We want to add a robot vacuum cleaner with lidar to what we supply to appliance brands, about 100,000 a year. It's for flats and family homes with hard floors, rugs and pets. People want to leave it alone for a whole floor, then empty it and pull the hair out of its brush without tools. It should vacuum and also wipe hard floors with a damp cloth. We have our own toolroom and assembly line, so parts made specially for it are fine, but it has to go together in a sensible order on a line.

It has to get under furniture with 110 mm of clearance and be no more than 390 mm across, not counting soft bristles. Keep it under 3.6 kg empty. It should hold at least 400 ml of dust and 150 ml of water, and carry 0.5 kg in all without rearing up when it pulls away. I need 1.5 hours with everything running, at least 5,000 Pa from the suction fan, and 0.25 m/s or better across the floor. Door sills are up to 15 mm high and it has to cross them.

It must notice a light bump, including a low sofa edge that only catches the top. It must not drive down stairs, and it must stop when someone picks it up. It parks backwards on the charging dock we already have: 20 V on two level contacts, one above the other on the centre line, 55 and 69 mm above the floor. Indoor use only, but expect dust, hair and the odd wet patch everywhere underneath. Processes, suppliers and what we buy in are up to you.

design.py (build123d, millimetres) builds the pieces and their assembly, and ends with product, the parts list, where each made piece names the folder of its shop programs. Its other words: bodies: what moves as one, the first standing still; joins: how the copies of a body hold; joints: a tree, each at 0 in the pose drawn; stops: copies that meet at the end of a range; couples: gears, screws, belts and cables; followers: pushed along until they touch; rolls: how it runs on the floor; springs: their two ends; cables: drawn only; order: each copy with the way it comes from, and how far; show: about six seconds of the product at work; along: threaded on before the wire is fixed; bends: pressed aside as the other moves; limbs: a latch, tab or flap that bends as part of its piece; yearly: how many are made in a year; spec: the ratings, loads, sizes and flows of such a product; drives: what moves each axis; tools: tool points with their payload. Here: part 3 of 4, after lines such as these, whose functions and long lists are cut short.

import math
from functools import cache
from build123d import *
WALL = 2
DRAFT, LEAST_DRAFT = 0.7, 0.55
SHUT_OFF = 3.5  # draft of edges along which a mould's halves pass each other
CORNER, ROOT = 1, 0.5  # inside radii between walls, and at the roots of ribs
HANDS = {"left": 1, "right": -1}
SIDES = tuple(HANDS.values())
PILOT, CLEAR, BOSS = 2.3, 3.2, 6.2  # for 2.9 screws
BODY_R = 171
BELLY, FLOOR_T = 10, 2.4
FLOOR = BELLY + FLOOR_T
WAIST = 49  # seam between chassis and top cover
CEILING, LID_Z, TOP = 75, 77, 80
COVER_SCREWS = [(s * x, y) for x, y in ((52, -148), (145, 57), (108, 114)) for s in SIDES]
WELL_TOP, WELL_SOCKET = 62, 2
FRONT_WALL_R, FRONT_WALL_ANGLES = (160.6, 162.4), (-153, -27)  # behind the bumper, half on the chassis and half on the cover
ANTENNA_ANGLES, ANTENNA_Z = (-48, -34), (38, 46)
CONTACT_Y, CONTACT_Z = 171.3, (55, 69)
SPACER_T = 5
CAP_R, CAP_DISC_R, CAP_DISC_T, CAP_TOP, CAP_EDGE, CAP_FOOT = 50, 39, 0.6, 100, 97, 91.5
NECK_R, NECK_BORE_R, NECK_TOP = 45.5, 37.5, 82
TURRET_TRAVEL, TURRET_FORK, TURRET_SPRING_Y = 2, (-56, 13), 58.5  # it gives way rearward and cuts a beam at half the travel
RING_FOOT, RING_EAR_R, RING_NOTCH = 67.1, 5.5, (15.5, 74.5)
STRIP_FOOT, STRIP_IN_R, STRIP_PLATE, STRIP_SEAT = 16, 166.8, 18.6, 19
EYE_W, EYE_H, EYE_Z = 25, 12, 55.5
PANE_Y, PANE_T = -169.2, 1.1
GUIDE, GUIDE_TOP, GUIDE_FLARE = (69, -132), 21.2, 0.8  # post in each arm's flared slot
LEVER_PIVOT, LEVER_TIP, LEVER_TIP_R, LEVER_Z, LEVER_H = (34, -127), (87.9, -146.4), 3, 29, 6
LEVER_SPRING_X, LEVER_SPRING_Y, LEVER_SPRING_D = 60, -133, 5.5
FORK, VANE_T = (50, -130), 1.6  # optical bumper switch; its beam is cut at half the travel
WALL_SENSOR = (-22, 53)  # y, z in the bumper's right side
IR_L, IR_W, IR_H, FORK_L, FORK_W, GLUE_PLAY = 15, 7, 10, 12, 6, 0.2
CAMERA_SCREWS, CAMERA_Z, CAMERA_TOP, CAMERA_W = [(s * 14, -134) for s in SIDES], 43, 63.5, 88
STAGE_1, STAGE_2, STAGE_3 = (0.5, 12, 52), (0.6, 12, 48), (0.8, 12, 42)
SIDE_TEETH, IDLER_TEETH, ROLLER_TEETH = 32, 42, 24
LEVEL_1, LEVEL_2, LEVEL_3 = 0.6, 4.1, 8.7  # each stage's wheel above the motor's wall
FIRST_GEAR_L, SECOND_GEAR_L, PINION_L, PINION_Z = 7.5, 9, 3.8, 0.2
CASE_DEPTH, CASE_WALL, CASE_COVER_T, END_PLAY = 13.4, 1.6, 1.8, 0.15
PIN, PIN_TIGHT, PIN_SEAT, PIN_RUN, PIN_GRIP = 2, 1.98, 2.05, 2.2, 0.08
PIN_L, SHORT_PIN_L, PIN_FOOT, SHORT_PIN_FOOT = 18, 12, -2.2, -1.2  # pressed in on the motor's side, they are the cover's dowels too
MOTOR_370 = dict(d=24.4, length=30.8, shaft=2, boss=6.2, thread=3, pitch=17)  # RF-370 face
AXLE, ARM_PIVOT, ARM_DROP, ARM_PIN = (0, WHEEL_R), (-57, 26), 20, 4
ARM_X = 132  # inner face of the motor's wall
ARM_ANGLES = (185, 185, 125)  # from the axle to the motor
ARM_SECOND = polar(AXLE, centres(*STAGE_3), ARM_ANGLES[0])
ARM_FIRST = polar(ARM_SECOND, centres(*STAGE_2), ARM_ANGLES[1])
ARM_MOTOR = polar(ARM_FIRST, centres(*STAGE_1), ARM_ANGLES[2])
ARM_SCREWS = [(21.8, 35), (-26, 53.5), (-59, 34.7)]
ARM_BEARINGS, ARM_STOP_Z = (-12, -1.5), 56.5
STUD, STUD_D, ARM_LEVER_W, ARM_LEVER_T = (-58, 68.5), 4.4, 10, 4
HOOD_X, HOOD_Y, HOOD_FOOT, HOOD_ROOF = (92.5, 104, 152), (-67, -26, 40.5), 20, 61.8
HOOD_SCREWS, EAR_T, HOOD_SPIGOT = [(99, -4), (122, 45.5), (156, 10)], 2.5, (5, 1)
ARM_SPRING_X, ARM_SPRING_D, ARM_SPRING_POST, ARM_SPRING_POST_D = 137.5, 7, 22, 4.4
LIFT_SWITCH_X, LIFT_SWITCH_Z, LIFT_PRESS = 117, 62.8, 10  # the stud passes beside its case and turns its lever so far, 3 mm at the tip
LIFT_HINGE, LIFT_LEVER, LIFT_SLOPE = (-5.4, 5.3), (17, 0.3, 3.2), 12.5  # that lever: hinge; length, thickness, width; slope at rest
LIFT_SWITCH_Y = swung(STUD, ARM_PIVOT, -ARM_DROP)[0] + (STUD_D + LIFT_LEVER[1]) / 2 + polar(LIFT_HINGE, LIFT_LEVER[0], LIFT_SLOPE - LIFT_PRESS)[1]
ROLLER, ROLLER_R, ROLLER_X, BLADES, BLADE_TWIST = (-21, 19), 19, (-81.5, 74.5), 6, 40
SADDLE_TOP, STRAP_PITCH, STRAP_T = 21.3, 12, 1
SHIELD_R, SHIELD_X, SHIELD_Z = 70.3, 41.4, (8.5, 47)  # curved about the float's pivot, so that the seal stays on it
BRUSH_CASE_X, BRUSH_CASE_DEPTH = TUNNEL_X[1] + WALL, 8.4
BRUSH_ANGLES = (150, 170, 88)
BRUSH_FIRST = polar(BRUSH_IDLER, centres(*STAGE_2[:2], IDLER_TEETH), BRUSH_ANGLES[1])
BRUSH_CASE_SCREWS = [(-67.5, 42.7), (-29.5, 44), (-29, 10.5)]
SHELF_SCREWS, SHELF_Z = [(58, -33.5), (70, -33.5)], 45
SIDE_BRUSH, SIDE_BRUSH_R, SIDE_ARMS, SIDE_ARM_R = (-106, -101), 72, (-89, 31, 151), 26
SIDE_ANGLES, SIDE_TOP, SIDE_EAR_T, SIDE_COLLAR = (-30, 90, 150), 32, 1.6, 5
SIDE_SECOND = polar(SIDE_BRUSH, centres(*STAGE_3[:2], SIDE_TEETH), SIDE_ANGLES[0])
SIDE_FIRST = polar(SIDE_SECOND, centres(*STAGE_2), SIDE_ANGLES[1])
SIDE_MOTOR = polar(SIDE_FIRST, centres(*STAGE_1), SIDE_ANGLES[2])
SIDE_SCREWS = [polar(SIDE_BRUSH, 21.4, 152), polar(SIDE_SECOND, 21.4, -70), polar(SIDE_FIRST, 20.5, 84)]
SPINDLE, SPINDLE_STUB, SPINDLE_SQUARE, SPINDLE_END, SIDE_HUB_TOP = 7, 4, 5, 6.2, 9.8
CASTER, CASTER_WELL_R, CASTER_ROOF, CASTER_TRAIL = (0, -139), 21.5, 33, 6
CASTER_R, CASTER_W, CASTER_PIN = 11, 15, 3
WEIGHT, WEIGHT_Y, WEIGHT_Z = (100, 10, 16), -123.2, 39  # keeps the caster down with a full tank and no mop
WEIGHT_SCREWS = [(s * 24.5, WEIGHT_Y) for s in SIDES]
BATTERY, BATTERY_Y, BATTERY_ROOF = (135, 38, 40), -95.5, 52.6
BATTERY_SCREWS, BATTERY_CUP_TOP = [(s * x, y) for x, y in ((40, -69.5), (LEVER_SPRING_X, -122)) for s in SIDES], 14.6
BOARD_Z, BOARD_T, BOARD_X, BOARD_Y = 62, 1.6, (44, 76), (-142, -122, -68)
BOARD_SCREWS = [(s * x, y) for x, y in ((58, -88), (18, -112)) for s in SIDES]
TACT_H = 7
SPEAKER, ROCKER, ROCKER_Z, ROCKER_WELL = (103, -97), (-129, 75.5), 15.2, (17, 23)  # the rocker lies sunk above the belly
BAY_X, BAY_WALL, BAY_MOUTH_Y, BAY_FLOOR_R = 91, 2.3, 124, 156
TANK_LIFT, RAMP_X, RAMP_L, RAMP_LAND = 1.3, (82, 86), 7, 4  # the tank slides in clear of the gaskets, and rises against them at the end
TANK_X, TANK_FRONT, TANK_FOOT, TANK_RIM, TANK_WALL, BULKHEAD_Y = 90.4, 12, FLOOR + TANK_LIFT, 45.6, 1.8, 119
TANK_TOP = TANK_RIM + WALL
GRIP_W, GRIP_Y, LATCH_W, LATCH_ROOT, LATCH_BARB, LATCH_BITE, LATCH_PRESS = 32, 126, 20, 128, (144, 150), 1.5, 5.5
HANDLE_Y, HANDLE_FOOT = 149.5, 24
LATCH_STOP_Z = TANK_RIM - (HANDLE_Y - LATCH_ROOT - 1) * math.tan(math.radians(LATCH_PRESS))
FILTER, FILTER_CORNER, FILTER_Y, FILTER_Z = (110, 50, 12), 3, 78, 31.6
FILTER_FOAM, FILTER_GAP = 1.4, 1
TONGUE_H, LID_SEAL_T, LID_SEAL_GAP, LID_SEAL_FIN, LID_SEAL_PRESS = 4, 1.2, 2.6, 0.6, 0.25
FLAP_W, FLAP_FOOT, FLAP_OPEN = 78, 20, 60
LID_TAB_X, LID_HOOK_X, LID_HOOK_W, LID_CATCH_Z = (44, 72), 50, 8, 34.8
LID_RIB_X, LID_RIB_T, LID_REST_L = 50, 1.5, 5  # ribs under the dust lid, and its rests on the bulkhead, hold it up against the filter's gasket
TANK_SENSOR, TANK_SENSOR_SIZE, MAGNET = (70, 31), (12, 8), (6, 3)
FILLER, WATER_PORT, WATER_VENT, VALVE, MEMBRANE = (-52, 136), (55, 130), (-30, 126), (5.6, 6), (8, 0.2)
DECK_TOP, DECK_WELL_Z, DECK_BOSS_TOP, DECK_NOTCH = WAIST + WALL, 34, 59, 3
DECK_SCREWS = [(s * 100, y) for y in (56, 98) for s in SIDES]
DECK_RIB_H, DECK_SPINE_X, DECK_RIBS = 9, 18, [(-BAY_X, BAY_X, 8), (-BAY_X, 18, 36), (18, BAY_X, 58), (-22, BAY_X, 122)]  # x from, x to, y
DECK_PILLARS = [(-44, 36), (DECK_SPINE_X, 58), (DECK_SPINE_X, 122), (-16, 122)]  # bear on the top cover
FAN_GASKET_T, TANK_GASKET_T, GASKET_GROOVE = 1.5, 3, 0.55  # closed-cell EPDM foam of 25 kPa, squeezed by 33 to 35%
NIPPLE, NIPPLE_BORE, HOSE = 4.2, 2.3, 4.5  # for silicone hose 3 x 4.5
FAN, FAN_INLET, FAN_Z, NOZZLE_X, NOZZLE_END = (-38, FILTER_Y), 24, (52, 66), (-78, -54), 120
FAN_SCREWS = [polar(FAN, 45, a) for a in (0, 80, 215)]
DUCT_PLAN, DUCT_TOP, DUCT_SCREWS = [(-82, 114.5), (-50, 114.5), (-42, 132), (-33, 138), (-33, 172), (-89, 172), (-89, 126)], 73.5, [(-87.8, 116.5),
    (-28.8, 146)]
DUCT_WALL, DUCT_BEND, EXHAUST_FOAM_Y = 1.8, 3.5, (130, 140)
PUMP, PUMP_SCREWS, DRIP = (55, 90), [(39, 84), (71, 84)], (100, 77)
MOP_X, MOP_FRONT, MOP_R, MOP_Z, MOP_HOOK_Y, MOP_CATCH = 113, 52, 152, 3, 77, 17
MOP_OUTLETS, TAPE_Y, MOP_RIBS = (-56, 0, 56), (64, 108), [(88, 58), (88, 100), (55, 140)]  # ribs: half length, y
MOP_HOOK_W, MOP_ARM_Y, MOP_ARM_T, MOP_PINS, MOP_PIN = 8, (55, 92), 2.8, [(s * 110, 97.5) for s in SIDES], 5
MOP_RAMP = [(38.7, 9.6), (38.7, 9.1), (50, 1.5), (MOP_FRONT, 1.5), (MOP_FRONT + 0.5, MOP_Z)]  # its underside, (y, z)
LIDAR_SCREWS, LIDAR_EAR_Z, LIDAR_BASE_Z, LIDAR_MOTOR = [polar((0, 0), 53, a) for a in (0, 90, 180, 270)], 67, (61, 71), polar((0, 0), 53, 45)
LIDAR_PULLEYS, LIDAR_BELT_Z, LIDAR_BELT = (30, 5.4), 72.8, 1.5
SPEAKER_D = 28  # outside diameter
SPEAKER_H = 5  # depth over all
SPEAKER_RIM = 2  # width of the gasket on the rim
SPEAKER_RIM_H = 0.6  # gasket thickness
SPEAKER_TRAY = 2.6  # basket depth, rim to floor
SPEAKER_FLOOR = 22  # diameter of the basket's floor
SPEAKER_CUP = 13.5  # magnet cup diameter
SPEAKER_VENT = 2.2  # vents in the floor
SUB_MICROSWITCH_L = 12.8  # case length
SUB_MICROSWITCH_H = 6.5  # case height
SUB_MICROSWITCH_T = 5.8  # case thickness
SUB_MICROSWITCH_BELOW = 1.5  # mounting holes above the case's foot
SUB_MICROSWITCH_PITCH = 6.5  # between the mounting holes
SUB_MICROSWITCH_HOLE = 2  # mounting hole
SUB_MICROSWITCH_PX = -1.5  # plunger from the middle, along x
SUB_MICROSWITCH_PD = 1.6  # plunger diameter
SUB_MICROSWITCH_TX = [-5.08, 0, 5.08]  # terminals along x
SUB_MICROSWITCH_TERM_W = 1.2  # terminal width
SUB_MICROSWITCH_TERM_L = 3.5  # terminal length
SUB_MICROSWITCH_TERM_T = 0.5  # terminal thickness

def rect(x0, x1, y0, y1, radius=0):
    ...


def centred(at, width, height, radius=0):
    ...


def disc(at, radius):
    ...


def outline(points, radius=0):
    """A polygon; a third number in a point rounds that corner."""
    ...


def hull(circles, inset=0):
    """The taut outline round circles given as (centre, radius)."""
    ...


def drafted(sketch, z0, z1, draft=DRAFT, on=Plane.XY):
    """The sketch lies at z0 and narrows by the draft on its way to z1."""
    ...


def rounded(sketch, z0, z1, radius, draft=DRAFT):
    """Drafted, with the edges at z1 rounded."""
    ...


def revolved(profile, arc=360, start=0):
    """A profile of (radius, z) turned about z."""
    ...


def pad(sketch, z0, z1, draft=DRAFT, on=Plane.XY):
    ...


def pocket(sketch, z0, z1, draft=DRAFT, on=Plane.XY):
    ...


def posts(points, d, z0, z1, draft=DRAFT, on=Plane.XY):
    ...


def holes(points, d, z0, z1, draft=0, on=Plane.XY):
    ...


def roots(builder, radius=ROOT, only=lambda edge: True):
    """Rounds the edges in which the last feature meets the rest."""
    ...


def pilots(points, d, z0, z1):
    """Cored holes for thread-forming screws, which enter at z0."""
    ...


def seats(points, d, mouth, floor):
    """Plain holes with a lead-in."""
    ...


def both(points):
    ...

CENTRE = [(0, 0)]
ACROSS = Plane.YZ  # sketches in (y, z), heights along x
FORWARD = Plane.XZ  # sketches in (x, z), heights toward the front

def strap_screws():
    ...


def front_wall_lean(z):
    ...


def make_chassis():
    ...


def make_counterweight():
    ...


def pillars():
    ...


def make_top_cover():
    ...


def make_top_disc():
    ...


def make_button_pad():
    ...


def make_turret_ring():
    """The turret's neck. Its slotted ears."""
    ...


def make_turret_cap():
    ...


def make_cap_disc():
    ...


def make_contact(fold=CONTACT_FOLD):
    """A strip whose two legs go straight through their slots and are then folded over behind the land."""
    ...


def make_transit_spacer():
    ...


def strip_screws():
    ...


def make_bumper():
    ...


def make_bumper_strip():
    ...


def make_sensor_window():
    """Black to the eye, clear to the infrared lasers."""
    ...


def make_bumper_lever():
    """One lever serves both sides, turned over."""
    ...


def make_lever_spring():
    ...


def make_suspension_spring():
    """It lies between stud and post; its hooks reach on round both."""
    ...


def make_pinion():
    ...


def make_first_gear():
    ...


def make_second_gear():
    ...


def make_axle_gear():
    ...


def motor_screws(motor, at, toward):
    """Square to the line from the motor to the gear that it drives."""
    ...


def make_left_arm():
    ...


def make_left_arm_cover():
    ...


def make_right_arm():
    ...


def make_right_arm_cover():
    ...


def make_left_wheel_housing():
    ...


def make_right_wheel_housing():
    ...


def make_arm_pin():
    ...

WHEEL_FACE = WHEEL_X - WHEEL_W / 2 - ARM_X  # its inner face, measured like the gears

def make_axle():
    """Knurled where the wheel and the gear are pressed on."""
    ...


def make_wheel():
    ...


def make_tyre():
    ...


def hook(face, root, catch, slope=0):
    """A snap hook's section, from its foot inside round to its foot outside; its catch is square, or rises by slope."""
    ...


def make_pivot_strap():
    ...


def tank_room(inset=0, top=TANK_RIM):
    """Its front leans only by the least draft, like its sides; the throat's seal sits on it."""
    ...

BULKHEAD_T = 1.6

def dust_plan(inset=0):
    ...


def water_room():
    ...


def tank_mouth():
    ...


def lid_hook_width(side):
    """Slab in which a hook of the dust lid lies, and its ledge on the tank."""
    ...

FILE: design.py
def make_tank():
    """Dust lies before the bulkhead, water behind it."""
    half, y, z = GRIP_W / 2 + 1, TANK_FRONT, LID_CATCH_Z
    ledge = outline([(y + 1, TANK_RIM), (y - 0.87, TANK_RIM), (y - 0.75, z), (y + 1, z - 1.75)])
    heel = math.sqrt(BAY_FLOOR_R ** 2 - RAMP_X[1] ** 2) - RAMP_LAND  # these feet ride up onto the edge of the bay's floor
    foot = outline([(heel - RAMP_L, TANK_FOOT), (heel, FLOOR), (heel + 2 * RAMP_LAND, FLOOR), (heel + 2 * RAMP_LAND + 1, TANK_FOOT)])
    with BuildPart() as tank:
        add(tank_room())
        fillet(tank.edges().group_by(Axis.Z)[0].sort_by(Axis.Y)[0], ROOT)  # runs on along the sides, clear of the runners' roots
        add([rounded(dust_plan(), TANK_RIM, TANK_FOOT + TANK_WALL, CORNER, LEAST_DRAFT), water_room()], mode=Mode.SUBTRACT)
        add(tank_mouth(), mode=Mode.SUBTRACT)
        for s in SIDES:
            add(drafted(ledge, -100, 100, 0, ACROSS) & lid_hook_width(s))
            pad(foot, *[s * x for x in RAMP_X], 0, ACROSS)
            rest = rect(s * LID_RIB_X - LID_RIB_T / 2, s * LID_RIB_X + LID_RIB_T / 2, BULKHEAD_Y - BULKHEAD_T / 2 - LID_REST_L, BULKHEAD_Y)
            pad(rest, TANK_FOOT + TANK_WALL - ROOT, TANK_RIM - TONGUE_H, LEAST_DRAFT)  # under the dust lid's tongue
            roots(tank)
        stop = drafted(outline([(-half, GRIP_Y - 1, 4), (half, GRIP_Y - 1, 4), (half, HANDLE_Y), (-half, HANDLE_Y)]), LATCH_STOP_Z, LATCH_STOP_Z - WALL, 0)  # for the latch
        handle = stop + drafted(rect(-half, half, HANDLE_Y - 2.2, HANDLE_Y), LATCH_STOP_Z - WALL, HANDLE_FOOT)  # a finger pulls on it
        add(handle.fillet(CORNER, [handle.edges().sort_by_distance((0, HANDLE_Y - 2.2, LATCH_STOP_Z - WALL))[0]]))
        roots(tank)
    return tank.part


MAGNET_Z = TANK_TOP - 1.2 - MAGNET[1]


def filter_plan(grow=0):
    return centred((0, FILTER_Y), FILTER[0] + 2 * grow, FILTER[1] + 2 * grow, FILTER_CORNER + grow)


def make_dust_lid():
    """Unsnaps by its tabs to empty the tank. The filter goes in from below, so that suction seats it."""
    y, z = TANK_FRONT, LID_CATCH_Z
    hook_section = outline([(y - 2.3, TANK_RIM), (y - 2.15, z - 3), (y - 1, z - 3), (y, z - 1.15), (y, z - 0.85), (y - 0.8, z - 0.05), (y - 0.92, TANK_RIM)])
    behind = y + TANK_WALL + 0.05  # a lug behind the wall keeps each hook under its ledge
    lug = outline([(behind, TANK_RIM), (behind + 0.03, TANK_RIM - 2), (behind + 0.3, TANK_RIM - 2.5), (behind + 1.25, TANK_RIM - 2.5), (behind + 1.3, TANK_RIM)])
    tongue, collar = y + TANK_WALL + LID_SEAL_GAP + 1, FILTER_Y - FILTER[1] / 2 - FILTER_GAP
    rib = outline([(tongue, TANK_RIM + ROOT), (tongue, TANK_RIM - TONGUE_H + 1), (tongue + 10, FILTER_Z + 2.5), (collar, FILTER_Z + 2.5), (collar, TANK_RIM + ROOT)])
    with BuildPart() as lid:
        with BuildSketch() as plan:
            add(rect(-TANK_X, TANK_X, TANK_FRONT, BULKHEAD_Y - BULKHEAD_T / 2 - 0.3, 4))
            add([rect(*[s * x for x in LID_TAB_X], TANK_FRONT - 5, TANK_FRONT + 5, 2) for s in SIDES])
            add(filter_plan(-1.3), mode=Mode.SUBTRACT)
        pad(plan.sketch, TANK_RIM, TANK_TOP, 0)
        chamfer(lid.faces().sort_by(Axis.Z)[-1].edges(), 0.8)
        for s in SIDES:
            add(drafted(hook_section, -100, 100, 0, ACROSS) & lid_hook_width(s))
            add(drafted(rect(-100, 100, y - 0.94, y + 1.4), TANK_TOP, TANK_RIM) & lid_hook_width(s), mode=Mode.SUBTRACT)
            add(drafted(lug, -100, 100, 0, ACROSS) & lid_hook_width(s))
        posts([TANK_SENSOR], MAGNET[0] + 3, TANK_RIM, MAGNET_Z)
        holes([TANK_SENSOR], MAGNET[0] + 0.1, MAGNET_Z, MAGNET_Z + MAGNET[1])
        add(drafted(dust_plan(LID_SEAL_GAP), TANK_RIM, TANK_RIM - TONGUE_H) - drafted(dust_plan(LID_SEAL_GAP + 1.5), TANK_RIM - TONGUE_H, TANK_RIM))
        pad(filter_plan(FILTER_GAP + 1.6), TANK_RIM + ROOT, FILTER_Z + 2)
        fillet(lid.edges(Select.NEW).group_by(Axis.Z)[0], CORNER)
        for s in SIDES:  # from the tongue to the filter's collar
            add(drafted(rib, -100, 100, 0, ACROSS) & drafted(centred((s * LID_RIB_X, y), LID_RIB_T, 200), TANK_RIM + ROOT, FILTER_Z))
            roots(lid, only=lambda edge: edge.length > 20)
        pocket(filter_plan(FILTER_GAP + 0.05), FILTER_Z + 2, FILTER_Z + FILTER[2])
        pocket(filter_plan(-1.3), FILTER_Z + FILTER[2], TANK_RIM + ROOT, 0)
    return lid.part


FLAP_ROOT = (TANK_FRONT + TANK_WALL + 0.06, TANK_RIM - TONGUE_H)


def make_lid_seal():
    """A band round the dust lid's tongue, with a thin fin that wipes the tank's wall. Its flap hangs over the mouth until the air lifts it."""
    y, z = FLAP_ROOT
    flap = outline([(y, z), (y + 0.21, FLAP_FOOT), (y + 0.81, FLAP_FOOT), (y + 1.02, z)])
    with BuildPart() as band:
        pad(dust_plan(LID_SEAL_GAP - LID_SEAL_T), z, TANK_RIM)
        pad(dust_plan(-LID_SEAL_PRESS), z, z + LID_SEAL_FIN, 0)
        pocket(dust_plan(LID_SEAL_GAP), TANK_RIM, z)
        add(drafted(flap, -100, 100, 0, ACROSS) & drafted(centred((0, y), FLAP_W, 10), z, FLAP_FOOT))
    return band.part


LATCH_KNEE, LATCH_SHELF = 152, 29
PLUG_EAR = 11


def filler_recess(grow=0):
    """Takes the plug's head and ear, with room for a fingernail."""
    return hull([(FILLER, 9 + grow), ((FILLER[0] - PLUG_EAR - 5, FILLER[1]), 5 + grow)])


def make_tank_lid():
    """Closes the water chamber."""
    half, (ramp, barb), front, side = LATCH_W / 2, LATCH_BARB, BULKHEAD_Y - BULKHEAD_T / 2, TANK_X - TANK_WALL - 0.2
    with BuildPart() as lid:
        pad(rect(-TANK_X, TANK_X, front, 190) & disc((0, 0), BODY_R), TANK_RIM, TANK_TOP, 0)
        chamfer(lid.faces().sort_by(Axis.Z)[-1].edges().sort_by(Axis.Y)[0], 0.8)
        pad(rect(-side, side, front + BULKHEAD_T + 0.2, front + BULKHEAD_T + 1.6), TANK_RIM, TANK_RIM - 1.5, 0)  # tongue that locates it
        pad(filler_recess(WALL), TANK_RIM, TANK_RIM - WALL, 0)
        pocket(filler_recess(), TANK_RIM, TANK_TOP, 0)
        holes([FILLER], 12, TANK_RIM - WALL, TANK_TOP)
        posts([WATER_PORT], 6.6, TANK_RIM, TANK_FOOT + 3.5)  # dip tube
        posts([WATER_PORT], VALVE[0] + 3, TANK_RIM, TANK_TOP - VALVE[1] - 1.5)
        holes([WATER_PORT], 3.4, TANK_TOP, TANK_FOOT, LEAST_DRAFT)
        seats([WATER_PORT], VALVE[0] - 0.3, TANK_TOP, TANK_TOP - VALVE[1])
        holes([WATER_VENT], 2, TANK_RIM, TANK_TOP)  # lets air in, through its membrane, as the pump draws
        holes([WATER_VENT], MEMBRANE[0] + 0.6, TANK_TOP - 0.4, TANK_TOP)
        # the latch: a tongue with a barb, and a shelf for the thumb
        for s in SIDES:
            pocket(rect(s * half, s * (half + 1.5), LATCH_ROOT, 180), TANK_RIM, TANK_TOP, 0)
        pocket(rect(-GRIP_W / 2, GRIP_W / 2, LATCH_KNEE + WALL, 180), TANK_RIM, TANK_TOP, 0)
        pad(outline([(ramp, TANK_TOP), (barb, TANK_TOP), (barb, WAIST + LATCH_BITE), (barb - 1, WAIST + LATCH_BITE)]), 2 - half, half - 2, 0, ACROSS)
        shelf = outline([(LATCH_KNEE, TANK_RIM), (LATCH_KNEE + 0.2, LATCH_SHELF), (BODY_R - 1, LATCH_SHELF), (BODY_R - 1, LATCH_SHELF + WALL),
                         (LATCH_KNEE + WALL + 0.2, LATCH_SHELF + WALL), (LATCH_KNEE + WALL, TANK_TOP), (LATCH_KNEE, TANK_TOP)])
        add(drafted(shelf, -20, 20, 0, ACROSS) & drafted(rect(-half, half, LATCH_ROOT, 180), TANK_TOP, LATCH_SHELF - 1, SHUT_OFF))
    return lid.part


def make_filler_plug():
    with BuildPart() as plug:
        add(revolved([(0, 1.8), (8.5, 1.8, 0.5), (8.5, 0), (6.3, 0), (6.3, -3.2), (5.4, -4.5), (4.2, -4.5), (4, 0), (0, 0)]))
        pad(hull([((0, 0), 5), ((-PLUG_EAR, 0), 3)]), 0, 1.8, 0)  # ear
    return plug.part


def make_deck():
    with BuildPart() as deck:
        with BuildSketch() as plan:
            add([rect(-BAY_X - 2.5, BAY_X + 2.5, 0, 190, 3), *[hull([((x, y), 6), ((x * 0.9, y), 8)]) for x, y in DECK_SCREWS]])
            Circle(BODY_R - WALL - 0.5, mode=Mode.INTERSECT)
            add(rect(-SHIELD_X - 1, SHIELD_X + 1, -DECK_NOTCH, DECK_NOTCH), mode=Mode.SUBTRACT)  # way for the brush housing's shield
        pad(plan.sketch, WAIST, DECK_TOP, 0)
        posts(DECK_SCREWS, 10.4, WAIST, DECK_WELL_Z)
        holes(DECK_SCREWS, 7, DECK_TOP, DECK_WELL_Z + WALL, DRAFT)
        holes(DECK_SCREWS, CLEAR, DECK_WELL_Z, DECK_TOP)
        for s in SIDES:  # runners that hold the tank down
            pad(rect(s * 78, s * 79.4, TANK_FRONT + 4, 140), WAIST, TANK_TOP + 0.25, 0)
        with BuildSketch() as ribs:
            add([rect(x0 - 0.5, x1 + 0.5, y - 0.8, y + 0.8) for x0, x1, y in DECK_RIBS])
            add([rect(x - 0.8, x + 0.8, DECK_RIBS[0][2] - 0.8, end) for x, end in ((-BAY_X, 108), (DECK_SPINE_X, DECK_RIBS[-1][2]), (BAY_X, 136))])
        pad(ribs.sketch, DECK_TOP - ROOT, DECK_TOP + DECK_RIB_H)
        roots(deck)
        posts(DECK_PILLARS, BOSS + 0.2, DECK_TOP, CEILING, LEAST_DRAFT)
        holes(DECK_PILLARS, 3.6, CEILING, DECK_TOP, LEAST_DRAFT)
        pad(centred(TANK_SENSOR, *[side + 2.8 for side in TANK_SENSOR_SIZE]), DECK_TOP, DECK_TOP + 1.2, 0)
        pocket(centred(TANK_SENSOR, *[side + GLUE_PLAY for side in TANK_SENSOR_SIZE]), DECK_TOP, DECK_TOP + 1.2, 0)
        pocket(filter_plan(FILTER_GASKET[1] + 0.3) - filter_plan(FILTER_GASKET[0] - 0.3), WAIST, WAIST + GASKET_GROOVE, 0)
        holes([WATER_PORT], WATER_GASKET[0] + 0.6, WAIST, WAIST + GASKET_GROOVE)
        bosses = FAN_SCREWS + DUCT_SCREWS + PUMP_SCREWS
        posts(bosses, BOSS, DECK_TOP, DECK_BOSS_TOP)
        pilots(bosses, PILOT, DECK_BOSS_TOP, DECK_TOP - 0.5)
        posts([WATER_PORT], NIPPLE, DECK_TOP, DECK_TOP + 6)
        holes([WATER_PORT], NIPPLE_BORE, WAIST, DECK_TOP + 6)
        with BuildSketch() as inlet:  # its bars keep a finger from the impeller
            add(disc(FAN, FAN_INLET / 2 + 2))
            add([centred((FAN[0] + k * 7, FAN[1]), 1.4, 2 * FAN_INLET) for k in (-1, 0, 1)], mode=Mode.SUBTRACT)
        pocket(inlet.sketch, WAIST, DECK_TOP, 0)
        pocket(rect(-LATCH_W / 2, LATCH_W / 2, LATCH_BARB[0] - 2, LATCH_BARB[1] + 0.15), WAIST, DECK_TOP, 0)
    return deck.part


def ring_gasket(outer, inner, thickness):
    with BuildPart() as gasket:
        posts(CENTRE, outer, 0, thickness, 0)
        holes(CENTRE, inner, 0, thickness)
    return gasket.part


FAN_GASKET, WATER_GASKET, FILTER_GASKET = (42, FAN_INLET + 4), (15, 6.6), (0.5, 4.5)


def make_fan_gasket():
    return ring_gasket(*FAN_GASKET, FAN_GASKET_T)

def make_water_gasket():
    return ring_gasket(*WATER_GASKET, TANK_GASKET_T)


def make_filter_gasket():
    with BuildPart() as gasket:
        pad(Pos(0, -FILTER_Y) * filter_plan(FILTER_GASKET[1]), 0, TANK_GASKET_T, 0)
        pocket(Pos(0, -FILTER_Y) * filter_plan(FILTER_GASKET[0]), 0, TANK_GASKET_T, 0)
    return gasket.part


def duct_plan(inset=0):
    plan = outline(DUCT_PLAN, DUCT_BEND)
    return offset(plan, -inset, mode=Mode.PRIVATE) if inset else plan


def inside_skirt():
    return revolved([(0, DECK_TOP), (BODY_R - WALL - 0.4, DECK_TOP), (BODY_R - WALL - 1.7, DUCT_TOP), (0, DUCT_TOP)])


def nozzle_notch():
    return drafted(rect(NOZZLE_X[0] - 1.2, NOZZLE_X[1] + 1.2, 100, NOZZLE_END - 0.8), DECK_TOP, FAN_Z[1] + 0.3, SHUT_OFF)


def make_exhaust_duct():
    with BuildPart() as duct:
        add(rounded(duct_plan(), DECK_TOP, DUCT_TOP, CORNER + DUCT_WALL))
        posts(DUCT_SCREWS, 10.2, DECK_TOP, DECK_BOSS_TOP + EAR_T)  # sleeves over the deck's bosses
        holes(DUCT_SCREWS, BOSS + 0.4, DECK_TOP, DECK_BOSS_TOP, DRAFT)
        add(rounded(duct_plan(DUCT_WALL), DECK_TOP, DUCT_TOP - DUCT_WALL, CORNER), mode=Mode.SUBTRACT)
        add(inside_skirt(), mode=Mode.INTERSECT)
        add(nozzle_notch(), mode=Mode.SUBTRACT)
        holes(DUCT_SCREWS, CLEAR, DECK_BOSS_TOP, DECK_BOSS_TOP + EAR_T)
    return duct.part


EXHAUST_FOAM = (43, DUCT_TOP - DUCT_WALL - DECK_TOP + 1, EXHAUST_FOAM_Y[1] - EXHAUST_FOAM_Y[0], 1)  # width, height, thickness, corner


def make_exhaust_foam():
    with BuildPart() as foam:
        pad(centred((0, 0), *EXHAUST_FOAM[:2], EXHAUST_FOAM[3]), 0, EXHAUST_FOAM[2], 0)
    return foam.part


def mop_hook_width():
    return drafted(centred((0, MOP_HOOK_Y), 300, MOP_HOOK_W + 1), MOP_Z, MOP_CATCH + 4, SHUT_OFF)


def make_mop_plate():
    """Its front rides up sills. Two pins key it and take the drag; pinching its two arms frees their square catches."""
    top, (root, end), face = MOP_Z + WALL, MOP_ARM_Y, MOP_X + 0.15
    (nose, high), inside = MOP_RAMP[0], MOP_X - MOP_ARM_T
    with BuildPart() as plate:
        pad(rect(-MOP_X, MOP_X, MOP_FRONT, 200) & disc((0, 0), MOP_R), MOP_Z, top, 0)
        ramp = outline([*MOP_RAMP, (MOP_FRONT + 0.5, top), (MOP_FRONT - 3.6, top), (nose + 3, high)])
        add(drafted(ramp, -200, 200, 0, ACROSS) & drafted(rect(-face, face, 0, root), 0, high))
        for half, y in MOP_RIBS:  # bear on the chassis
            pad(rect(-half, half, y - 0.7, y + 0.7), top, BELLY)
        posts(MOP_PINS, MOP_PIN, top, MOP_CATCH - WALL - 0.5)
        chamfer(plate.edges().group_by(Axis.Z)[-1], 0.6)
        holes(MOP_PINS, 2.2, MOP_CATCH, top, DRAFT)
        for s in SIDES:
            pocket(rect(s * (inside - 2.2), s * (MOP_X + 1), root, end + 1.5), MOP_Z, top, 0)
            pad(rect(s * inside, s * (face - 0.05), MOP_FRONT - 3, end), MOP_Z, high)
            for k in range(3):  # grip for the finger
                pad(rect(s * (MOP_X - 1), s * (MOP_X + 1), end - 2 - 3 * k, end - 0.5 - 3 * k), MOP_Z, high)
            add(drafted(outline([(s * u, v) for u, v in hook(face, MOP_Z, MOP_CATCH + 0.05)][::-s]), -100, -60, 0, FORWARD) & mop_hook_width())
        # a cup under the drip hole, and a trough that spreads the water over the cloth
        pad(centred(DRIP, 12, 12, 3) + rect(MOP_OUTLETS[0] - 4, DRIP[0], DRIP[1] - 3, DRIP[1] + 3, 2), top, BELLY - 0.5)
        pocket(centred(DRIP, 9.4, 9.4, 1.7) + rect(MOP_OUTLETS[0] - 2.7, DRIP[0], DRIP[1] - 1.7, DRIP[1] + 1.7, 0.7), BELLY - 0.5, top)
        holes([(x, DRIP[1]) for x in MOP_OUTLETS], 2, MOP_Z, top)
    return plate.part


CLOTH_T, TAPE_T = 2, 1  # the cloth is drawn with its pile pressed flat on the floor


def make_mop_cloth():
    with BuildPart() as cloth:
        pad(rect(-MOP_X - 3, MOP_X + 3, MOP_FRONT + 1, 200, 6) & disc((0, 0), MOP_R + 3), 0, CLOTH_T, 0)
    return cloth.part


def board_outline():
    (x0, x1), (y0, y1, y2) = BOARD_X, BOARD_Y
    return [(-x0, y0), (x0, y0), (x0, y1), (x1, y1), (x1, y2), (-x1, y2), (-x1, y1), (-x0, y1)]


BOARD_CORNER = 2


def make_main_board():
    with BuildPart() as board:
        pad(outline(board_outline(), BOARD_CORNER), 0, BOARD_T, 0)
        holes(BOARD_SCREWS, CLEAR, 0, BOARD_T)
    return board.part


# Bought parts

def pan_screw(d, length, head, high, point):
    with BuildPart() as screw:
        add(revolved([(0, -length), (d / 2 - point, -length), (d / 2, 2 * point - length), (d / 2, 0), (head / 2, 0), (head / 2, high, 0.55 * high),
                      (0, high)]))
        for w, h in ((0.55 * head, 0.12 * head), (0.12 * head, 0.55 * head)):
            pocket(centred((0, 0), w, h), high, high / 2, 0)
    return screw.part


def make_screw():
    return pan_screw(2.9, 9.5, 5.5, 2.4, 1.15)


def make_long_screw():
    return pan_screw(2.9, 25, 5.5, 2.4, 1.15)


FLANGE_SCREW_L = 8


def make_flange_screw():
    with BuildPart() as screw:
        add(pan_screw(2.9, FLANGE_SCREW_L, 5.5, 2.8, 1.15))
        posts(CENTRE, 9, 0, 0.8, 0)
    return screw.part


def make_small_screw():
    return pan_screw(2.2, 6.5, 4.2, 1.8, 0.9)


def make_motor_screw():
    return pan_screw(3, 5, 5.6, 2.4, 0.2)


def make_brush_motor_screw():
    return pan_screw(2.5, 5, 5, 2.1, 0.15)


def ring(outer, inner, length):
    with BuildPart() as part:
        posts(CENTRE, outer, 0, length, 0)
        holes(CENTRE, inner, 0, length)
    return part.part


def dowel(d, length, edge=0.2):
    with BuildPart() as pin:
        posts(CENTRE, d, 0, length, 0)
        chamfer(pin.edges().filter_by(GeomType.CIRCLE), edge)
    return pin.part


def make_clip():
    with BuildPart() as clip:
        add(ring(9, 4, 0.7))
        pocket(outline([(0, -1.5), (5, -2.8), (5, 2.8), (0, 1.5)]), 0, 0.7, 0)
    return clip.part


def motor_can(d, length, shaft, boss, thread, pitch, encoder=False):
    """Its face lies on z = 0, the shaft points to +z."""
    with BuildPart() as can:
        add(revolved([(0, 1.7), (boss / 2, 1.7), (boss / 2, 0), (d / 2, 0, 0.8), (d / 2, 4 - length), (d / 2 - 0.4, 4 - length), (d / 2 - 0.4, -length),
                      (0, -length)]))
        holes(both([(pitch / 2, 0)]), thread, 0, -4)
        if encoder:
            posts(CENTRE, d - 0.4, -length, -length - 1, 0)  # board with the Hall sensors
            pad(centred((0, d / 2 - 3), 10, 4), -length - 1, -length - 3.5, 0)  # its plug
        else:
            posts(CENTRE, boss, -length, -length - 2, 0)
            for s in SIDES:
                pad(centred((s * d / 3, 0), 0.5, 2.4), -length, -length - 4, 0)
        holes(CENTRE, shaft + 0.06, 2, -length - 1 if encoder else 2 - length)
    return can.part


def motor_rotor(d, length, shaft, encoder=False, **_):
    with BuildPart() as rotor:
        posts(CENTRE, shaft, WALL + PINION_Z + PINION_L, -length - 2 if encoder else 2.1 - length, 0)
        chamfer(rotor.edges().group_by(Axis.Z)[-1], 0.3)
        if encoder:
            posts(CENTRE, 12, -length - 1.4, -length - 3.5, 0)  # magnet disc
    return rotor.part


def make_sub_microswitch_case():
    top = SUB_MICROSWITCH_H - SUB_MICROSWITCH_BELOW
    with BuildPart() as case:
        with Locations((0, top - SUB_MICROSWITCH_H / 2, SUB_MICROSWITCH_T / 2)):
            Box(SUB_MICROSWITCH_L, SUB_MICROSWITCH_H, SUB_MICROSWITCH_T)
        chamfer(case.edges().filter_by(Axis.Z), 0.4)
        with Locations((-SUB_MICROSWITCH_PITCH / 2, 0, SUB_MICROSWITCH_T / 2), (SUB_MICROSWITCH_PITCH / 2, 0, SUB_MICROSWITCH_T / 2)):
            Cylinder(SUB_MICROSWITCH_HOLE / 2, SUB_MICROSWITCH_T, mode=Mode.SUBTRACT)
        with Locations((SUB_MICROSWITCH_PX, top - 1.4, SUB_MICROSWITCH_T / 2)):
            Box(SUB_MICROSWITCH_PD + 0.9, 2.8, SUB_MICROSWITCH_PD + 0.1, mode=Mode.SUBTRACT)  # the plunger's guide
        with Locations((*LIFT_HINGE, SUB_MICROSWITCH_T / 2)):
            Cylinder(0.65, LIFT_LEVER[2] + 0.2, mode=Mode.SUBTRACT)  # groove for the lever's hinge
        with BuildSketch(Plane.XY.offset(SUB_MICROSWITCH_T - 1.2)):
            with Locations((0, top - SUB_MICROSWITCH_H / 2)):
                Rectangle(SUB_MICROSWITCH_L, SUB_MICROSWITCH_H)
                Rectangle(SUB_MICROSWITCH_L - 0.4, SUB_MICROSWITCH_H - 0.4, mode=Mode.SUBTRACT)
        extrude(amount=0.15, mode=Mode.SUBTRACT)  # joint of case and cover
    return case.part


def make_sub_microswitch_lever():
    under = LIFT_HINGE[1] + (SUB_MICROSWITCH_PX - LIFT_HINGE[0]) * math.tan(math.radians(LIFT_SLOPE)) - 0.1
    foot = SUB_MICROSWITCH_H - SUB_MICROSWITCH_BELOW - 1
    with BuildPart() as lever:
        with Locations(Location((*LIFT_HINGE, SUB_MICROSWITCH_T / 2), (0, 0, LIFT_SLOPE))):
            Cylinder(0.6, LIFT_LEVER[2])  # rolled end, the hinge
            Box(*LIFT_LEVER, align=(Align.MIN, Align.CENTER, Align.CENTER))
        with Locations(Location((SUB_MICROSWITCH_PX, (under + foot) / 2, SUB_MICROSWITCH_T / 2), (90, 0, 0))):
            Cylinder(SUB_MICROSWITCH_PD / 2, under - foot)  # the plunger, which follows the lever
    return lever.part


def make_sub_microswitch_terminals():
    with BuildPart() as tabs:
        with Locations(*[(x, -SUB_MICROSWITCH_BELOW - SUB_MICROSWITCH_TERM_L / 2, SUB_MICROSWITCH_T / 2) for x in SUB_MICROSWITCH_TX]):
            Box(SUB_MICROSWITCH_TERM_T, SUB_MICROSWITCH_TERM_L, SUB_MICROSWITCH_TERM_W)
    return tabs.part


def make_bumper_switch():
    with BuildPart() as fork:
        pad(centred((0, 0), FORK_L, FORK_W), 0, 10, 0)
        pocket(centred((0, 0), 3.6, 7), 3, 10, 0)  # the beam crosses it 7.5 up
    return fork.part


def make_infrared_sensor():
    """Emitter and receiver look along -z."""
    with BuildPart() as sensor:
        pad(centred((0, 0), IR_L, IR_W), 0, IR_H, 0)
        holes(both([(3.2, 0)]), 4, 0, 1.5)
    return sensor.part


def make_tank_sensor():
    with BuildPart() as sensor:
        pad(centred((0, 0), *TANK_SENSOR_SIZE), 0, 1, 0)
        pad(centred((0, -1.5), 8, 4.5), 1, 5, 0)  # its plug
    return sensor.part


def make_antenna():
    """Stuck to the inside of the front wall."""
    (start, end), face = ANTENNA_ANGLES, [(FRONT_WALL_R[0] - front_wall_lean(z), z) for z in ANTENNA_Z]
    with BuildPart() as antenna:
        add(revolved([*face, *[(r - 0.3, z) for r, z in face[::-1]]], end - start, start))
    return antenna.part


def make_check_valve():
    """Only the pump's suction opens it; its duckbill is not drawn."""
    return ring(VALVE[0], 3.4, VALVE[1])


def make_membrane():
    with BuildPart() as patch:
        posts(CENTRE, MEMBRANE[0], 0, MEMBRANE[1], 0)
    return patch.part


CAMERA_FRONT, CAMERA_BACK = 163, -145


def make_camera_module():
    with BuildPart() as module:
        pad(rect(-CAMERA_W / 2, CAMERA_W / 2, -180, CAMERA_BACK) & disc((0, 0), CAMERA_FRONT - 1.5), CAMERA_Z + 2, CAMERA_TOP, 0)
        pad(centred((0, EYE_Z), EYE_W - 2, EYE_H - 1, 1), 150, CAMERA_FRONT, 0, FORWARD)
        for x, y in CAMERA_SCREWS:
            pad(hull([((x, y), 4), ((x, CAMERA_BACK - 4), 4)]), CAMERA_Z, CAMERA_Z + EAR_T, 0)
        holes(CAMERA_SCREWS, CLEAR, CAMERA_Z, CAMERA_TOP)
        holes([(0, EYE_Z)], 7, CAMERA_FRONT, CAMERA_FRONT - 2, on=FORWARD)  # lens
        holes(both([(33, EYE_Z - 0.5)]), 6, 170, 154, on=FORWARD)  # line lasers
    return module.part


def make_camera_pane():
    with BuildPart() as pane:
        pad(centred((0, 0), EYE_W, EYE_H, 0.6), 0, PANE_T, 0)
    return pane.part


def make_tact_switch():
    with BuildPart() as switch:
        pad(centred((0, 0), 6, 6), 0, 3.5, 0)
        posts(CENTRE, 3.5, 3.5, TACT_H, 0)
        for x, y in both([(3.6, 2.25), (3.6, -2.25)]):
            pad(centred((x, y), 1.8, 0.7), 0, 0.4, 0)
    return switch.part


def make_speaker_basket():
    a, b, g = SPEAKER_D / 2 - SPEAKER_RIM - 0.8, SPEAKER_FLOOR / 2, -SPEAKER_RIM_H
    with BuildPart() as basket:
        with BuildSketch(Plane.XZ):  # 0.5 mm sheet, pressed to a tray with a flat rim
            with BuildLine():
                Polyline((0, -SPEAKER_TRAY), (b, -SPEAKER_TRAY), (a, g), (SPEAKER_D / 2, g), (SPEAKER_D / 2, g - 0.5), (a + 0.5, g - 0.5),
                         (b + 0.4, -SPEAKER_TRAY - 0.5), (0, -SPEAKER_TRAY - 0.5), close=True)
            make_face()
        revolve(axis=Axis.Z)
        with PolarLocations((SPEAKER_CUP + SPEAKER_FLOOR) / 4, 6):
            Cylinder(SPEAKER_VENT / 2, 100, mode=Mode.SUBTRACT)
        with Locations((0, 0, -SPEAKER_H)):
            Cylinder(SPEAKER_CUP / 2, SPEAKER_H - SPEAKER_TRAY, align=(Align.CENTER, Align.CENTER, Align.MIN))  # the magnet in its cup
        fillet(basket.edges().group_by(Axis.Z)[0], 0.5)
    return basket.part


def make_speaker_cone():
    a, g, c = SPEAKER_D / 2 - SPEAKER_RIM, -SPEAKER_RIM_H, SPEAKER_CUP * 0.36
    roll, low = 0.07 * SPEAKER_D, -SPEAKER_TRAY + 0.6
    with BuildPart() as cone:
        with BuildSketch(Plane.XZ):  # rim, roll, cone and dome: one curve drawn twice, 0.25 mm apart
            with BuildLine():
                for up in (0, 0.25):
                    Line((a - 0.02, g + up), (a - 0.8, g + up))
                    ThreePointArc((a - 0.8, g + up), (a - 0.8 - roll / 2, g + up + 0.1 * roll), (a - 0.8 - roll, g + up))
                    Line((a - 0.8 - roll, g + up), (c, low + up))
                    ThreePointArc((c, low + up), (c / 2, low + up + 0.19 * c), (0, low + up + 0.25 * c))
                Line((a - 0.02, g), (a - 0.02, g + 0.25))
                Line((0, low + 0.25 * c), (0, low + 0.25 * c + 0.25))
            make_face()
        revolve(axis=Axis.Z)
    return cone.part


def make_speaker_gasket():
    with BuildPart() as gasket:
        Cylinder(SPEAKER_D / 2, SPEAKER_RIM_H, align=(Align.CENTER, Align.CENTER, Align.MAX))
        Cylinder(SPEAKER_D / 2 - SPEAKER_RIM, SPEAKER_RIM_H, align=(Align.CENTER, Align.CENTER, Align.MAX), mode=Mode.SUBTRACT)
    return gasket.part


def make_speaker_terminals():
    wide = (SPEAKER_FLOOR - SPEAKER_CUP) / 2 - 0.6
    with BuildPart() as terminals:
        with Locations((0, -(SPEAKER_FLOOR + SPEAKER_CUP) / 4, -SPEAKER_TRAY - 0.5)):
            Box(SPEAKER_CUP * 0.38, wide, 0.6, align=(Align.CENTER, Align.CENTER, Align.MAX))
        with Locations((-SPEAKER_CUP * 0.1, -(SPEAKER_FLOOR + SPEAKER_CUP) / 4, -SPEAKER_TRAY - 1.1),
                       (SPEAKER_CUP * 0.1, -(SPEAKER_FLOOR + SPEAKER_CUP) / 4, -SPEAKER_TRAY - 1.1)):
            Cylinder(min(wide, SPEAKER_CUP * 0.2) * 0.4, 0.2, align=(Align.CENTER, Align.CENTER, Align.MAX))  # solder
    return terminals.part


def make_rocker():
    with BuildPart() as rocker:
        pad(centred((0, 0), 21, 15, 1), 0, 2, 0)
        pad(centred((0, 0), 19, 12.7), 0, -11, 0)
        pad(outline([(-8.3, 2), (8.3, 2), (8.3, 5), (0, 3.2), (-8.3, 3)]), -5, 5, 0, FORWARD)
        for s in SIDES:
            pad(centred((s * 3.5, 0), 0.8, 4.8), -11, -17, 0)
            pad(outline([(s * 9.4, -FLOOR_T - 0.05), (s * 10.1, -FLOOR_T - 0.05), (s * 9.4, -8)][::s]), -2.5, 2.5, 0, FORWARD)  # its snap arms
    return rocker.part


def make_battery():
    """Eight 18650 cells in a sleeve."""
    with BuildPart() as pack:
        pad(centred((0, BATTERY[2] / 2), *BATTERY[1:], 9), -BATTERY[0] / 2, BATTERY[0] / 2, 0, ACROSS)
    return pack.part


def make_filter():
    with BuildPart() as cassette:
        pad(Pos(0, -FILTER_Y) * filter_plan(), 0, FILTER[2], 0)
        for z, way in ((0, 1), (FILTER[2], -1)):
            with BuildSketch(FORWARD) as pleats:
                with Locations((way, z)):
                    with GridLocations(4, 1, 25, 1):
                        Polygon((-1.4, 0), (1.4, 0), (0, way * 10), align=None)
            extrude(pleats.sketch, FILTER[1] / 2 - 3, both=True, mode=Mode.SUBTRACT)
        pad(centred((0, FILTER[1] / 2 - 1.5), 24, 1.5), 0, -10, 0)  # pull tab
    return cassette.part


def make_filter_rim():
    """The cassette's foam band."""
    with BuildPart() as rim:
        pad(Pos(0, -FILTER_Y) * filter_plan(FILTER_FOAM), 3, 6.5, 0)
        pocket(Pos(0, -FILTER_Y) * filter_plan(), 3, 6.5, 0)
    return rim.part


def scroll_plan(inset=0):
    return disc((FAN[0] - 3, FAN[1] - 1), 37.2 - inset) + rect(NOZZLE_X[0] + inset, NOZZLE_X[1] - inset, FAN[1], NOZZLE_END + inset)


def make_fan():
    low, high = FAN_Z
    with BuildPart() as fan:
        pad(scroll_plan(), low, high, 0)
        for at in FAN_SCREWS:
            pad(hull([(at, 3.5), (FAN, 9)]), DECK_BOSS_TOP, DECK_BOSS_TOP + EAR_T, 0)
        pocket(scroll_plan(1.6), low + 1.5, high - 1.5, 0)
        holes([FAN], FAN_INLET, low, low + 2)
        holes(FAN_SCREWS, CLEAR, DECK_BOSS_TOP, high)
        posts([FAN], 34, high, high + 4.5, 0)  # motor
        pad(Pos(*FAN) * Rot(0, 0, 30) * centred((0, 0), 36, 32, 4), high + 4.5, high + 5.7, 0)  # its board
        posts([FAN], 8, high, high + 8, 0)
        pad(centred((FAN[0], FAN[1] - 13), 10, 5), high + 5, high + 8.4, 0)  # its plug
        holes([FAN], 3.06, low, high + 7)
    return fan.part


def make_impeller():
    high = FAN_Z[1]
    with BuildPart() as impeller:
        posts(CENTRE, 60, high - 4, high - 3, 0)
        posts(CENTRE, 3, high - 7, high + 6.9, 0)
        add(ring(60, FAN_INLET, 1).moved(Pos(0, 0, high - 11)))
        blade = drafted(outline([(13, -0.5), (22, 6.5), (25, 15.5), (24, 15.8), (21.2, 7.1), (12.6, 0.4)]), high - 10, high - 4, 0)
        with PolarLocations(0, 9):
            add(blade)
    return impeller.part


LIDAR_PLUG = (26, -26)


def make_lidar_base():
    low, high = LIDAR_BASE_Z
    with BuildPart() as base:
        posts(CENTRE, 74, low, high, 0)
        pad(hull([((0, 0), 30), (LIDAR_MOTOR, 13.5)]), low + 3, high, 0)
        posts([LIDAR_MOTOR], 24.4, low - 8.5, low + 3, 0)  # motor
        for at in LIDAR_SCREWS:
            pad(hull([(at, 4), ((0, 0), 14)]), LIDAR_EAR_Z - EAR_T, LIDAR_EAR_Z, 0)
        pad(centred(LIDAR_PLUG, 12, 12), low, low + 5, 0)  # its socket, which faces down
        holes(LIDAR_SCREWS, CLEAR, low, high)
        holes(CENTRE, 30.1, low + 2, high)
        holes([LIDAR_MOTOR], 2.06, low - 6, high)
    return base.part


def make_lidar_head():
    low, high = LIDAR_BASE_Z
    with BuildPart() as head:
        add(revolved([(0, low + 2.05), (15, low + 2.05), (15, high + 0.4), (LIDAR_PULLEYS[0], high + 0.4), (LIDAR_PULLEYS[0], high + 3.2), (35, high + 3.2),
                      (35, CAP_EDGE - 1, 1.5), (0, CAP_EDGE - 1)]))
        beam = (NECK_TOP + CAP_FOOT) / 2
        holes([(-12, beam)], 8, 40, 27, on=FORWARD)  # lens
        holes([(12, beam)], 5, 40, 27, on=FORWARD)  # laser
    return head.part


def make_lidar_pulley():
    with BuildPart() as pulley:
        posts(CENTRE, 2 * LIDAR_PULLEYS[1], LIDAR_BASE_Z[1] + 0.4, LIDAR_BASE_Z[1] + 3.2, 0)
        posts(CENTRE, 2, LIDAR_BASE_Z[0] - 5.95, LIDAR_BASE_Z[1] + 1, 0)
    return pulley.part


def make_lidar_belt():
    wheels = list(zip(((0, 0), LIDAR_MOTOR), LIDAR_PULLEYS))
    with BuildPart() as belt:
        pad(hull(wheels, -LIDAR_BELT), -LIDAR_BELT / 2, LIDAR_BELT / 2, 0)
        pocket(hull(wheels), -LIDAR_BELT, LIDAR_BELT, 0)
    return belt.part


PUMP_Z, BARB_Z, PUMP_BARBS = 62, 70, (PUMP[1] + 20, [PUMP[0], PUMP[0] + 7])


def make_pump():
    x, y = PUMP
    with BuildPart() as pump:
        pad(centred((x + 2, PUMP_Z), 21, 20, 4), -y - 14, -y, 0, FORWARD)
        posts([(x, PUMP_Z)], 19, -y, -y + 26, 0, FORWARD)  # motor
        pad(hull([(at, 4) for at in PUMP_SCREWS]), DECK_BOSS_TOP, DECK_BOSS_TOP + EAR_T, 0)
        holes(PUMP_SCREWS, CLEAR, DECK_BOSS_TOP, PUMP_Z)
        posts([(u, BARB_Z) for u in PUMP_BARBS[1]], 3.8, -y - 14, -PUMP_BARBS[0], 0, FORWARD)
    return pump.part


def make_mop_tape():
    with BuildPart() as tape:
        pad(centred((0, 0), 170, 20), 0, TAPE_T, 0)
    return tape.part


# Places

def mount(plane, hand):
    """Places a gear train's parts by centre, level above the motor's wall and turn."""
    return lambda at, level, turn=0: plane.location * Pos(at[0], hand * at[1], level) * Rot(0, 0, hand * turn)


def phases(meshes, angles):
    """Each gear's turn, from the output back to the motor, so that teeth lie in gaps."""
    turns = [0]
    for (mine, next_one), toward in zip(meshes, angles):
        turns.append(toward + 180 + 180 / next_one - (turns[-1] - toward) * mine / next_one)
    return turns


ARMS = [mount(Plane((s * ARM_X, 0, 0), (0, 1, 0), (s, 0, 0)), s) for s in SIDES]
BRUSH = mount(ACROSS.offset(BRUSH_CASE_X), 1)
SIDE = mount(Plane((0, 0, SIDE_TOP), (1, 0, 0), (0, 0, -1)), -1)
ARM_MESHES = [STAGE_3[:0:-1], STAGE_2[:0:-1], STAGE_1[:0:-1]]
BRUSH_MESHES = [(ROLLER_TEETH, IDLER_TEETH), (IDLER_TEETH, STAGE_2[1]), STAGE_1[:0:-1]]
SIDE_MESHES = [(SIDE_TEETH, STAGE_3[1]), *ARM_MESHES[1:]]
ARM_TURNS, BRUSH_TURNS, SIDE_TURNS = phases(ARM_MESHES, ARM_ANGLES), phases(BRUSH_MESHES, BRUSH_ANGLES), phases(SIDE_MESHES, SIDE_ANGLES)
OVER = Rot(180, 0, 0)
REARWARD = Rot(-90, 0, 0)
ROLLER_PLACE = ACROSS.location * Pos(*ROLLER, ROLLER_X[0])
CASTER_AXLE = (CASTER[1] + CASTER_TRAIL, CASTER_R)
LEVER_POST_TOP = LEVER_Z + LEVER_H / 2 + 0.2
TURRET_SPRING = (0, TURRET_SPRING_Y, RING_FOOT + WALL / 2)


def screwed(points, z, turn=Location()):
    return [Pos(*p, z) * turn for p in points]


SCREWS = {
    "straps": screwed(strap_screws(), SADDLE_TOP + STRAP_T),
    "shelf": screwed(SHELF_SCREWS, SHELF_Z + EAR_T),
    "housings": screwed(both(HOOD_SCREWS), HOOD_FOOT + EAR_T),
    "side gearbox": screwed(SIDE_SCREWS, SIDE_TOP + WALL),
    "turret": screwed(pillars(), NECK_TOP - WALL, OVER),
    "camera": screwed(CAMERA_SCREWS, CAMERA_Z + EAR_T),
    "deck": screwed(DECK_SCREWS, DECK_WELL_Z + WALL),
    "fan": screwed(FAN_SCREWS, DECK_BOSS_TOP + EAR_T),
    "duct": screwed(DUCT_SCREWS, DECK_BOSS_TOP + EAR_T),
    "pump": screwed(PUMP_SCREWS, DECK_BOSS_TOP + EAR_T),
    "board": screwed(BOARD_SCREWS, BOARD_Z + BOARD_T),
    "lidar": screwed(LIDAR_SCREWS, LIDAR_EAR_Z - EAR_T, OVER),
    "cover": screwed(COVER_SCREWS, WELL_TOP - WALL, OVER),
    "battery": screwed(BATTERY_SCREWS, BATTERY_CUP_TOP - 1.8, OVER),
}
SMALL_SCREWS = {
    **{f"{side} arm": [arm(at, CASE_DEPTH + CASE_COVER_T) for at in ARM_SCREWS] for side, arm in zip(HANDS, ARMS)},
    "brush case": [BRUSH(at, BRUSH_CASE_DEPTH + CASE_COVER_T) for at in BRUSH_CASE_SCREWS],
    "strip": screwed(strip_screws(), STRIP_SEAT, OVER),
    "side brush": screwed([SIDE_BRUSH], SPINDLE_END - 1.5, OVER),
}


def screws(*uses, table=SCREWS, name="Screw"):
    listed = [use for use, places in table.items() for _ in places]
    return [f"{name}-{k}" for k, use in enumerate(listed, 1) if use in uses]


def small_screws(*uses):
    return screws(*uses, table=SMALL_SCREWS, name="Small screw")


def copies(name, *numbers):
    return [f"{name}-{n}" for n in numbers]


if __name__ == "__main__":
    screw, small_screw, motor_screw, brush_motor_screw = make_screw(), make_small_screw(), make_motor_screw(), make_brush_motor_screw()
    pinion, first_gear, second_gear, axle_gear = make_pinion(), make_first_gear(), make_second_gear(), make_axle_gear()
    axle, wheel, tyre, suspension_spring = make_axle(), make_wheel(), make_tyre(), make_suspension_spring()
    wheel_motor, wheel_rotor = motor_can(**MOTOR_370, encoder=True), motor_rotor(**MOTOR_370, encoder=True)
    lift_switch, lift_lever, lift_terminals = make_sub_microswitch_case(), make_sub_microswitch_lever(), make_sub_microswitch_terminals()
    bumper_switch, infrared, tact_switch = make_bumper_switch(), make_infrared_sensor(), make_tact_switch()
    lever, lever_spring, contact, spacer, strap = make_bumper_lever(), make_lever_spring(), make_contact(), make_transit_spacer(), make_pivot_strap()
    gear_pin, short_pin, arm_pin = dowel(PIN, PIN_L), dowel(PIN, SHORT_PIN_L), make_arm_pin()
    flange_screw, long_screw = make_flange_screw(), make_long_screw()
    outer_ring, inner_ring, tape = ring(11, 6.96, 5), ring(6.9, 5, 5), make_mop_tape()
    lift_places = [Pos(s * LIFT_SWITCH_X, LIFT_SWITCH_Y, LIFT_SWITCH_Z + (s > 0) * SUB_MICROSWITCH_T) * (OVER if s > 0 else Rot(0, 0, 180)) for s in SIDES]
    speaker_place = Pos(*SPEAKER, FLOOR) * Rot(0, 180, 0)
    wall_sensor = Pos(-BODY_R + 1.2, *WALL_SENSOR) * Rot(0, 90, 0) * Rot(0, 0, 90)
    assembly = Compound(children=[
        Location() * make_chassis(),  # Chassis-1
        Location() * make_top_cover(),  # Top cover-1
        Pos(0, 0, LID_Z) * make_top_disc(),  # Top disc-1
        Location() * make_button_pad(),  # Button pad-1
        Location() * make_turret_ring(),  # Turret ring-1
        Location() * make_turret_cap(),  # Turret cap-1
        Pos(0, 0, CAP_TOP - CAP_DISC_T) * make_cap_disc(),  # Cap disc-1
        *[Pos(0, CONTACT_Y, z) * contact for z in CONTACT_Z],  # Contact
        *[Rot(0, 0, 90 - 90 * s) * Pos(0, SPACER_T / 2, 0) * FORWARD.location * spacer for s in SIDES],  # Transit spacer
        Location() * make_bumper(),  # Bumper-1
        Location() * make_bumper_strip(),  # Bumper strip-1
        Location() * make_sensor_window(),  # Sensor window-1
        Pos(0, PANE_Y, EYE_Z) * FORWARD.location * make_camera_pane(),  # Camera pane-1
        *[Pos(s * LEVER_PIVOT[0], LEVER_PIVOT[1], LEVER_Z) * Rot(0, 90 - 90 * s, 0) * lever for s in SIDES],  # Bumper lever
        *[Pos(*p) * REARWARD * lever_spring for p in [*[(s * LEVER_SPRING_X, LEVER_SPRING_Y, LEVER_Z) for s in SIDES], TURRET_SPRING]],  # Lever spring
        *[place * bumper_switch for place in [*[Pos(*p, FLOOR) for p in both([FORK])], Pos(*TURRET_FORK, CEILING) * OVER]],  # Bumper switch
        *[Pos(*p, z) * flange_screw for at, z in ((GUIDE, GUIDE_TOP), (LEVER_PIVOT, LEVER_POST_TOP)) for p in both([at])],  # Flange screw
        Pos(0, WEIGHT_Y, WEIGHT_Z) * make_counterweight(),  # Counterweight-1
        *[Pos(*p, WEIGHT_Z + WEIGHT[2]) * long_screw for p in WEIGHT_SCREWS],  # Long screw
        Location() * make_left_wheel_housing(),  # Left wheel housing-1
        Location() * make_right_wheel_housing(),  # Right wheel housing-1
        ACROSS.offset(ARM_X).location * make_left_arm(),  # Left arm-1
        ACROSS.offset(-ARM_X).location * make_right_arm(),  # Right arm-1
        ACROSS.offset(ARM_X).location * make_left_arm_cover(),  # Left arm cover-1
        ACROSS.offset(-ARM_X).location * make_right_arm_cover(),  # Right arm cover-1
        *[arm(ARM_PIVOT, HOOD_X[2] - ARM_X) * arm_pin for arm in ARMS],  # Arm pin
        *[arm(ARM_MOTOR, -WALL, ARM_ANGLES[2] - 90) * wheel_motor for arm in ARMS],  # Wheel motor
        *[arm(ARM_MOTOR, -WALL) * wheel_rotor for arm in ARMS],  # Wheel rotor
        *[arm(AXLE, z) * outer_ring for arm in ARMS for z in ARM_BEARINGS],  # Axle bearing outer
        *[arm(AXLE, z) * inner_ring for arm in ARMS for z in ARM_BEARINGS],  # Axle bearing inner
        *[arm(AXLE, 0) * axle for arm in ARMS],  # Axle
        *[arm(AXLE, LEVEL_3) * axle_gear for arm in ARMS],  # Axle gear
        *[arm(AXLE, WHEEL_FACE) * wheel for arm in ARMS],  # Wheel
        *[arm(AXLE, WHEEL_FACE) * tyre for arm in ARMS],  # Tyre
        *[Pos(s * ARM_SPRING_X, STUD[0] + STUD_D / 2, STUD[1]) * REARWARD * suspension_spring for s in SIDES],  # Suspension spring
        *[place * lift_switch for place in lift_places],  # Lift switch
        *[place * lift_lever for place in lift_places],  # Lift lever
        *[place * lift_terminals for place in lift_places],  # Lift terminals
        *[place * pinion for place in [*[arm(ARM_MOTOR, PINION_Z, ARM_TURNS[3]) for arm in ARMS], SIDE(SIDE_MOTOR, PINION_Z, SIDE_TURNS[3])]],  # Pinion
        *[place * first_gear for place in [*[arm(ARM_FIRST, LEVEL_1, ARM_TURNS[2]) for arm in ARMS], SIDE(SIDE_FIRST, LEVEL_1, SIDE_TURNS[2]), BRUSH(BRUSH_FIRST, LEVEL_1, BRUSH_TURNS[2])]],  # First gear

        *[place * second_gear for place in [*[arm(ARM_SECOND, LEVEL_2, ARM_TURNS[1]) for arm in ARMS], SIDE(SIDE_SECOND, LEVEL_2, SIDE_TURNS[1])]],  # Second gear
        *[train(at, PIN_FOOT) * gear_pin for train, ats in [*[(arm, (ARM_FIRST, ARM_SECOND)) for arm in ARMS], (SIDE, (SIDE_FIRST, SIDE_SECOND))] for at in ats],  # Gear pin
        *[train(at, 0) * motor_screw for train, k in [*[(arm, (ARM_MOTOR, ARM_ANGLES[2])) for arm in ARMS], (SIDE, (SIDE_MOTOR, SIDE_ANGLES[2]))] for at in motor_screws(MOTOR_370, *k)],  # Motor screw
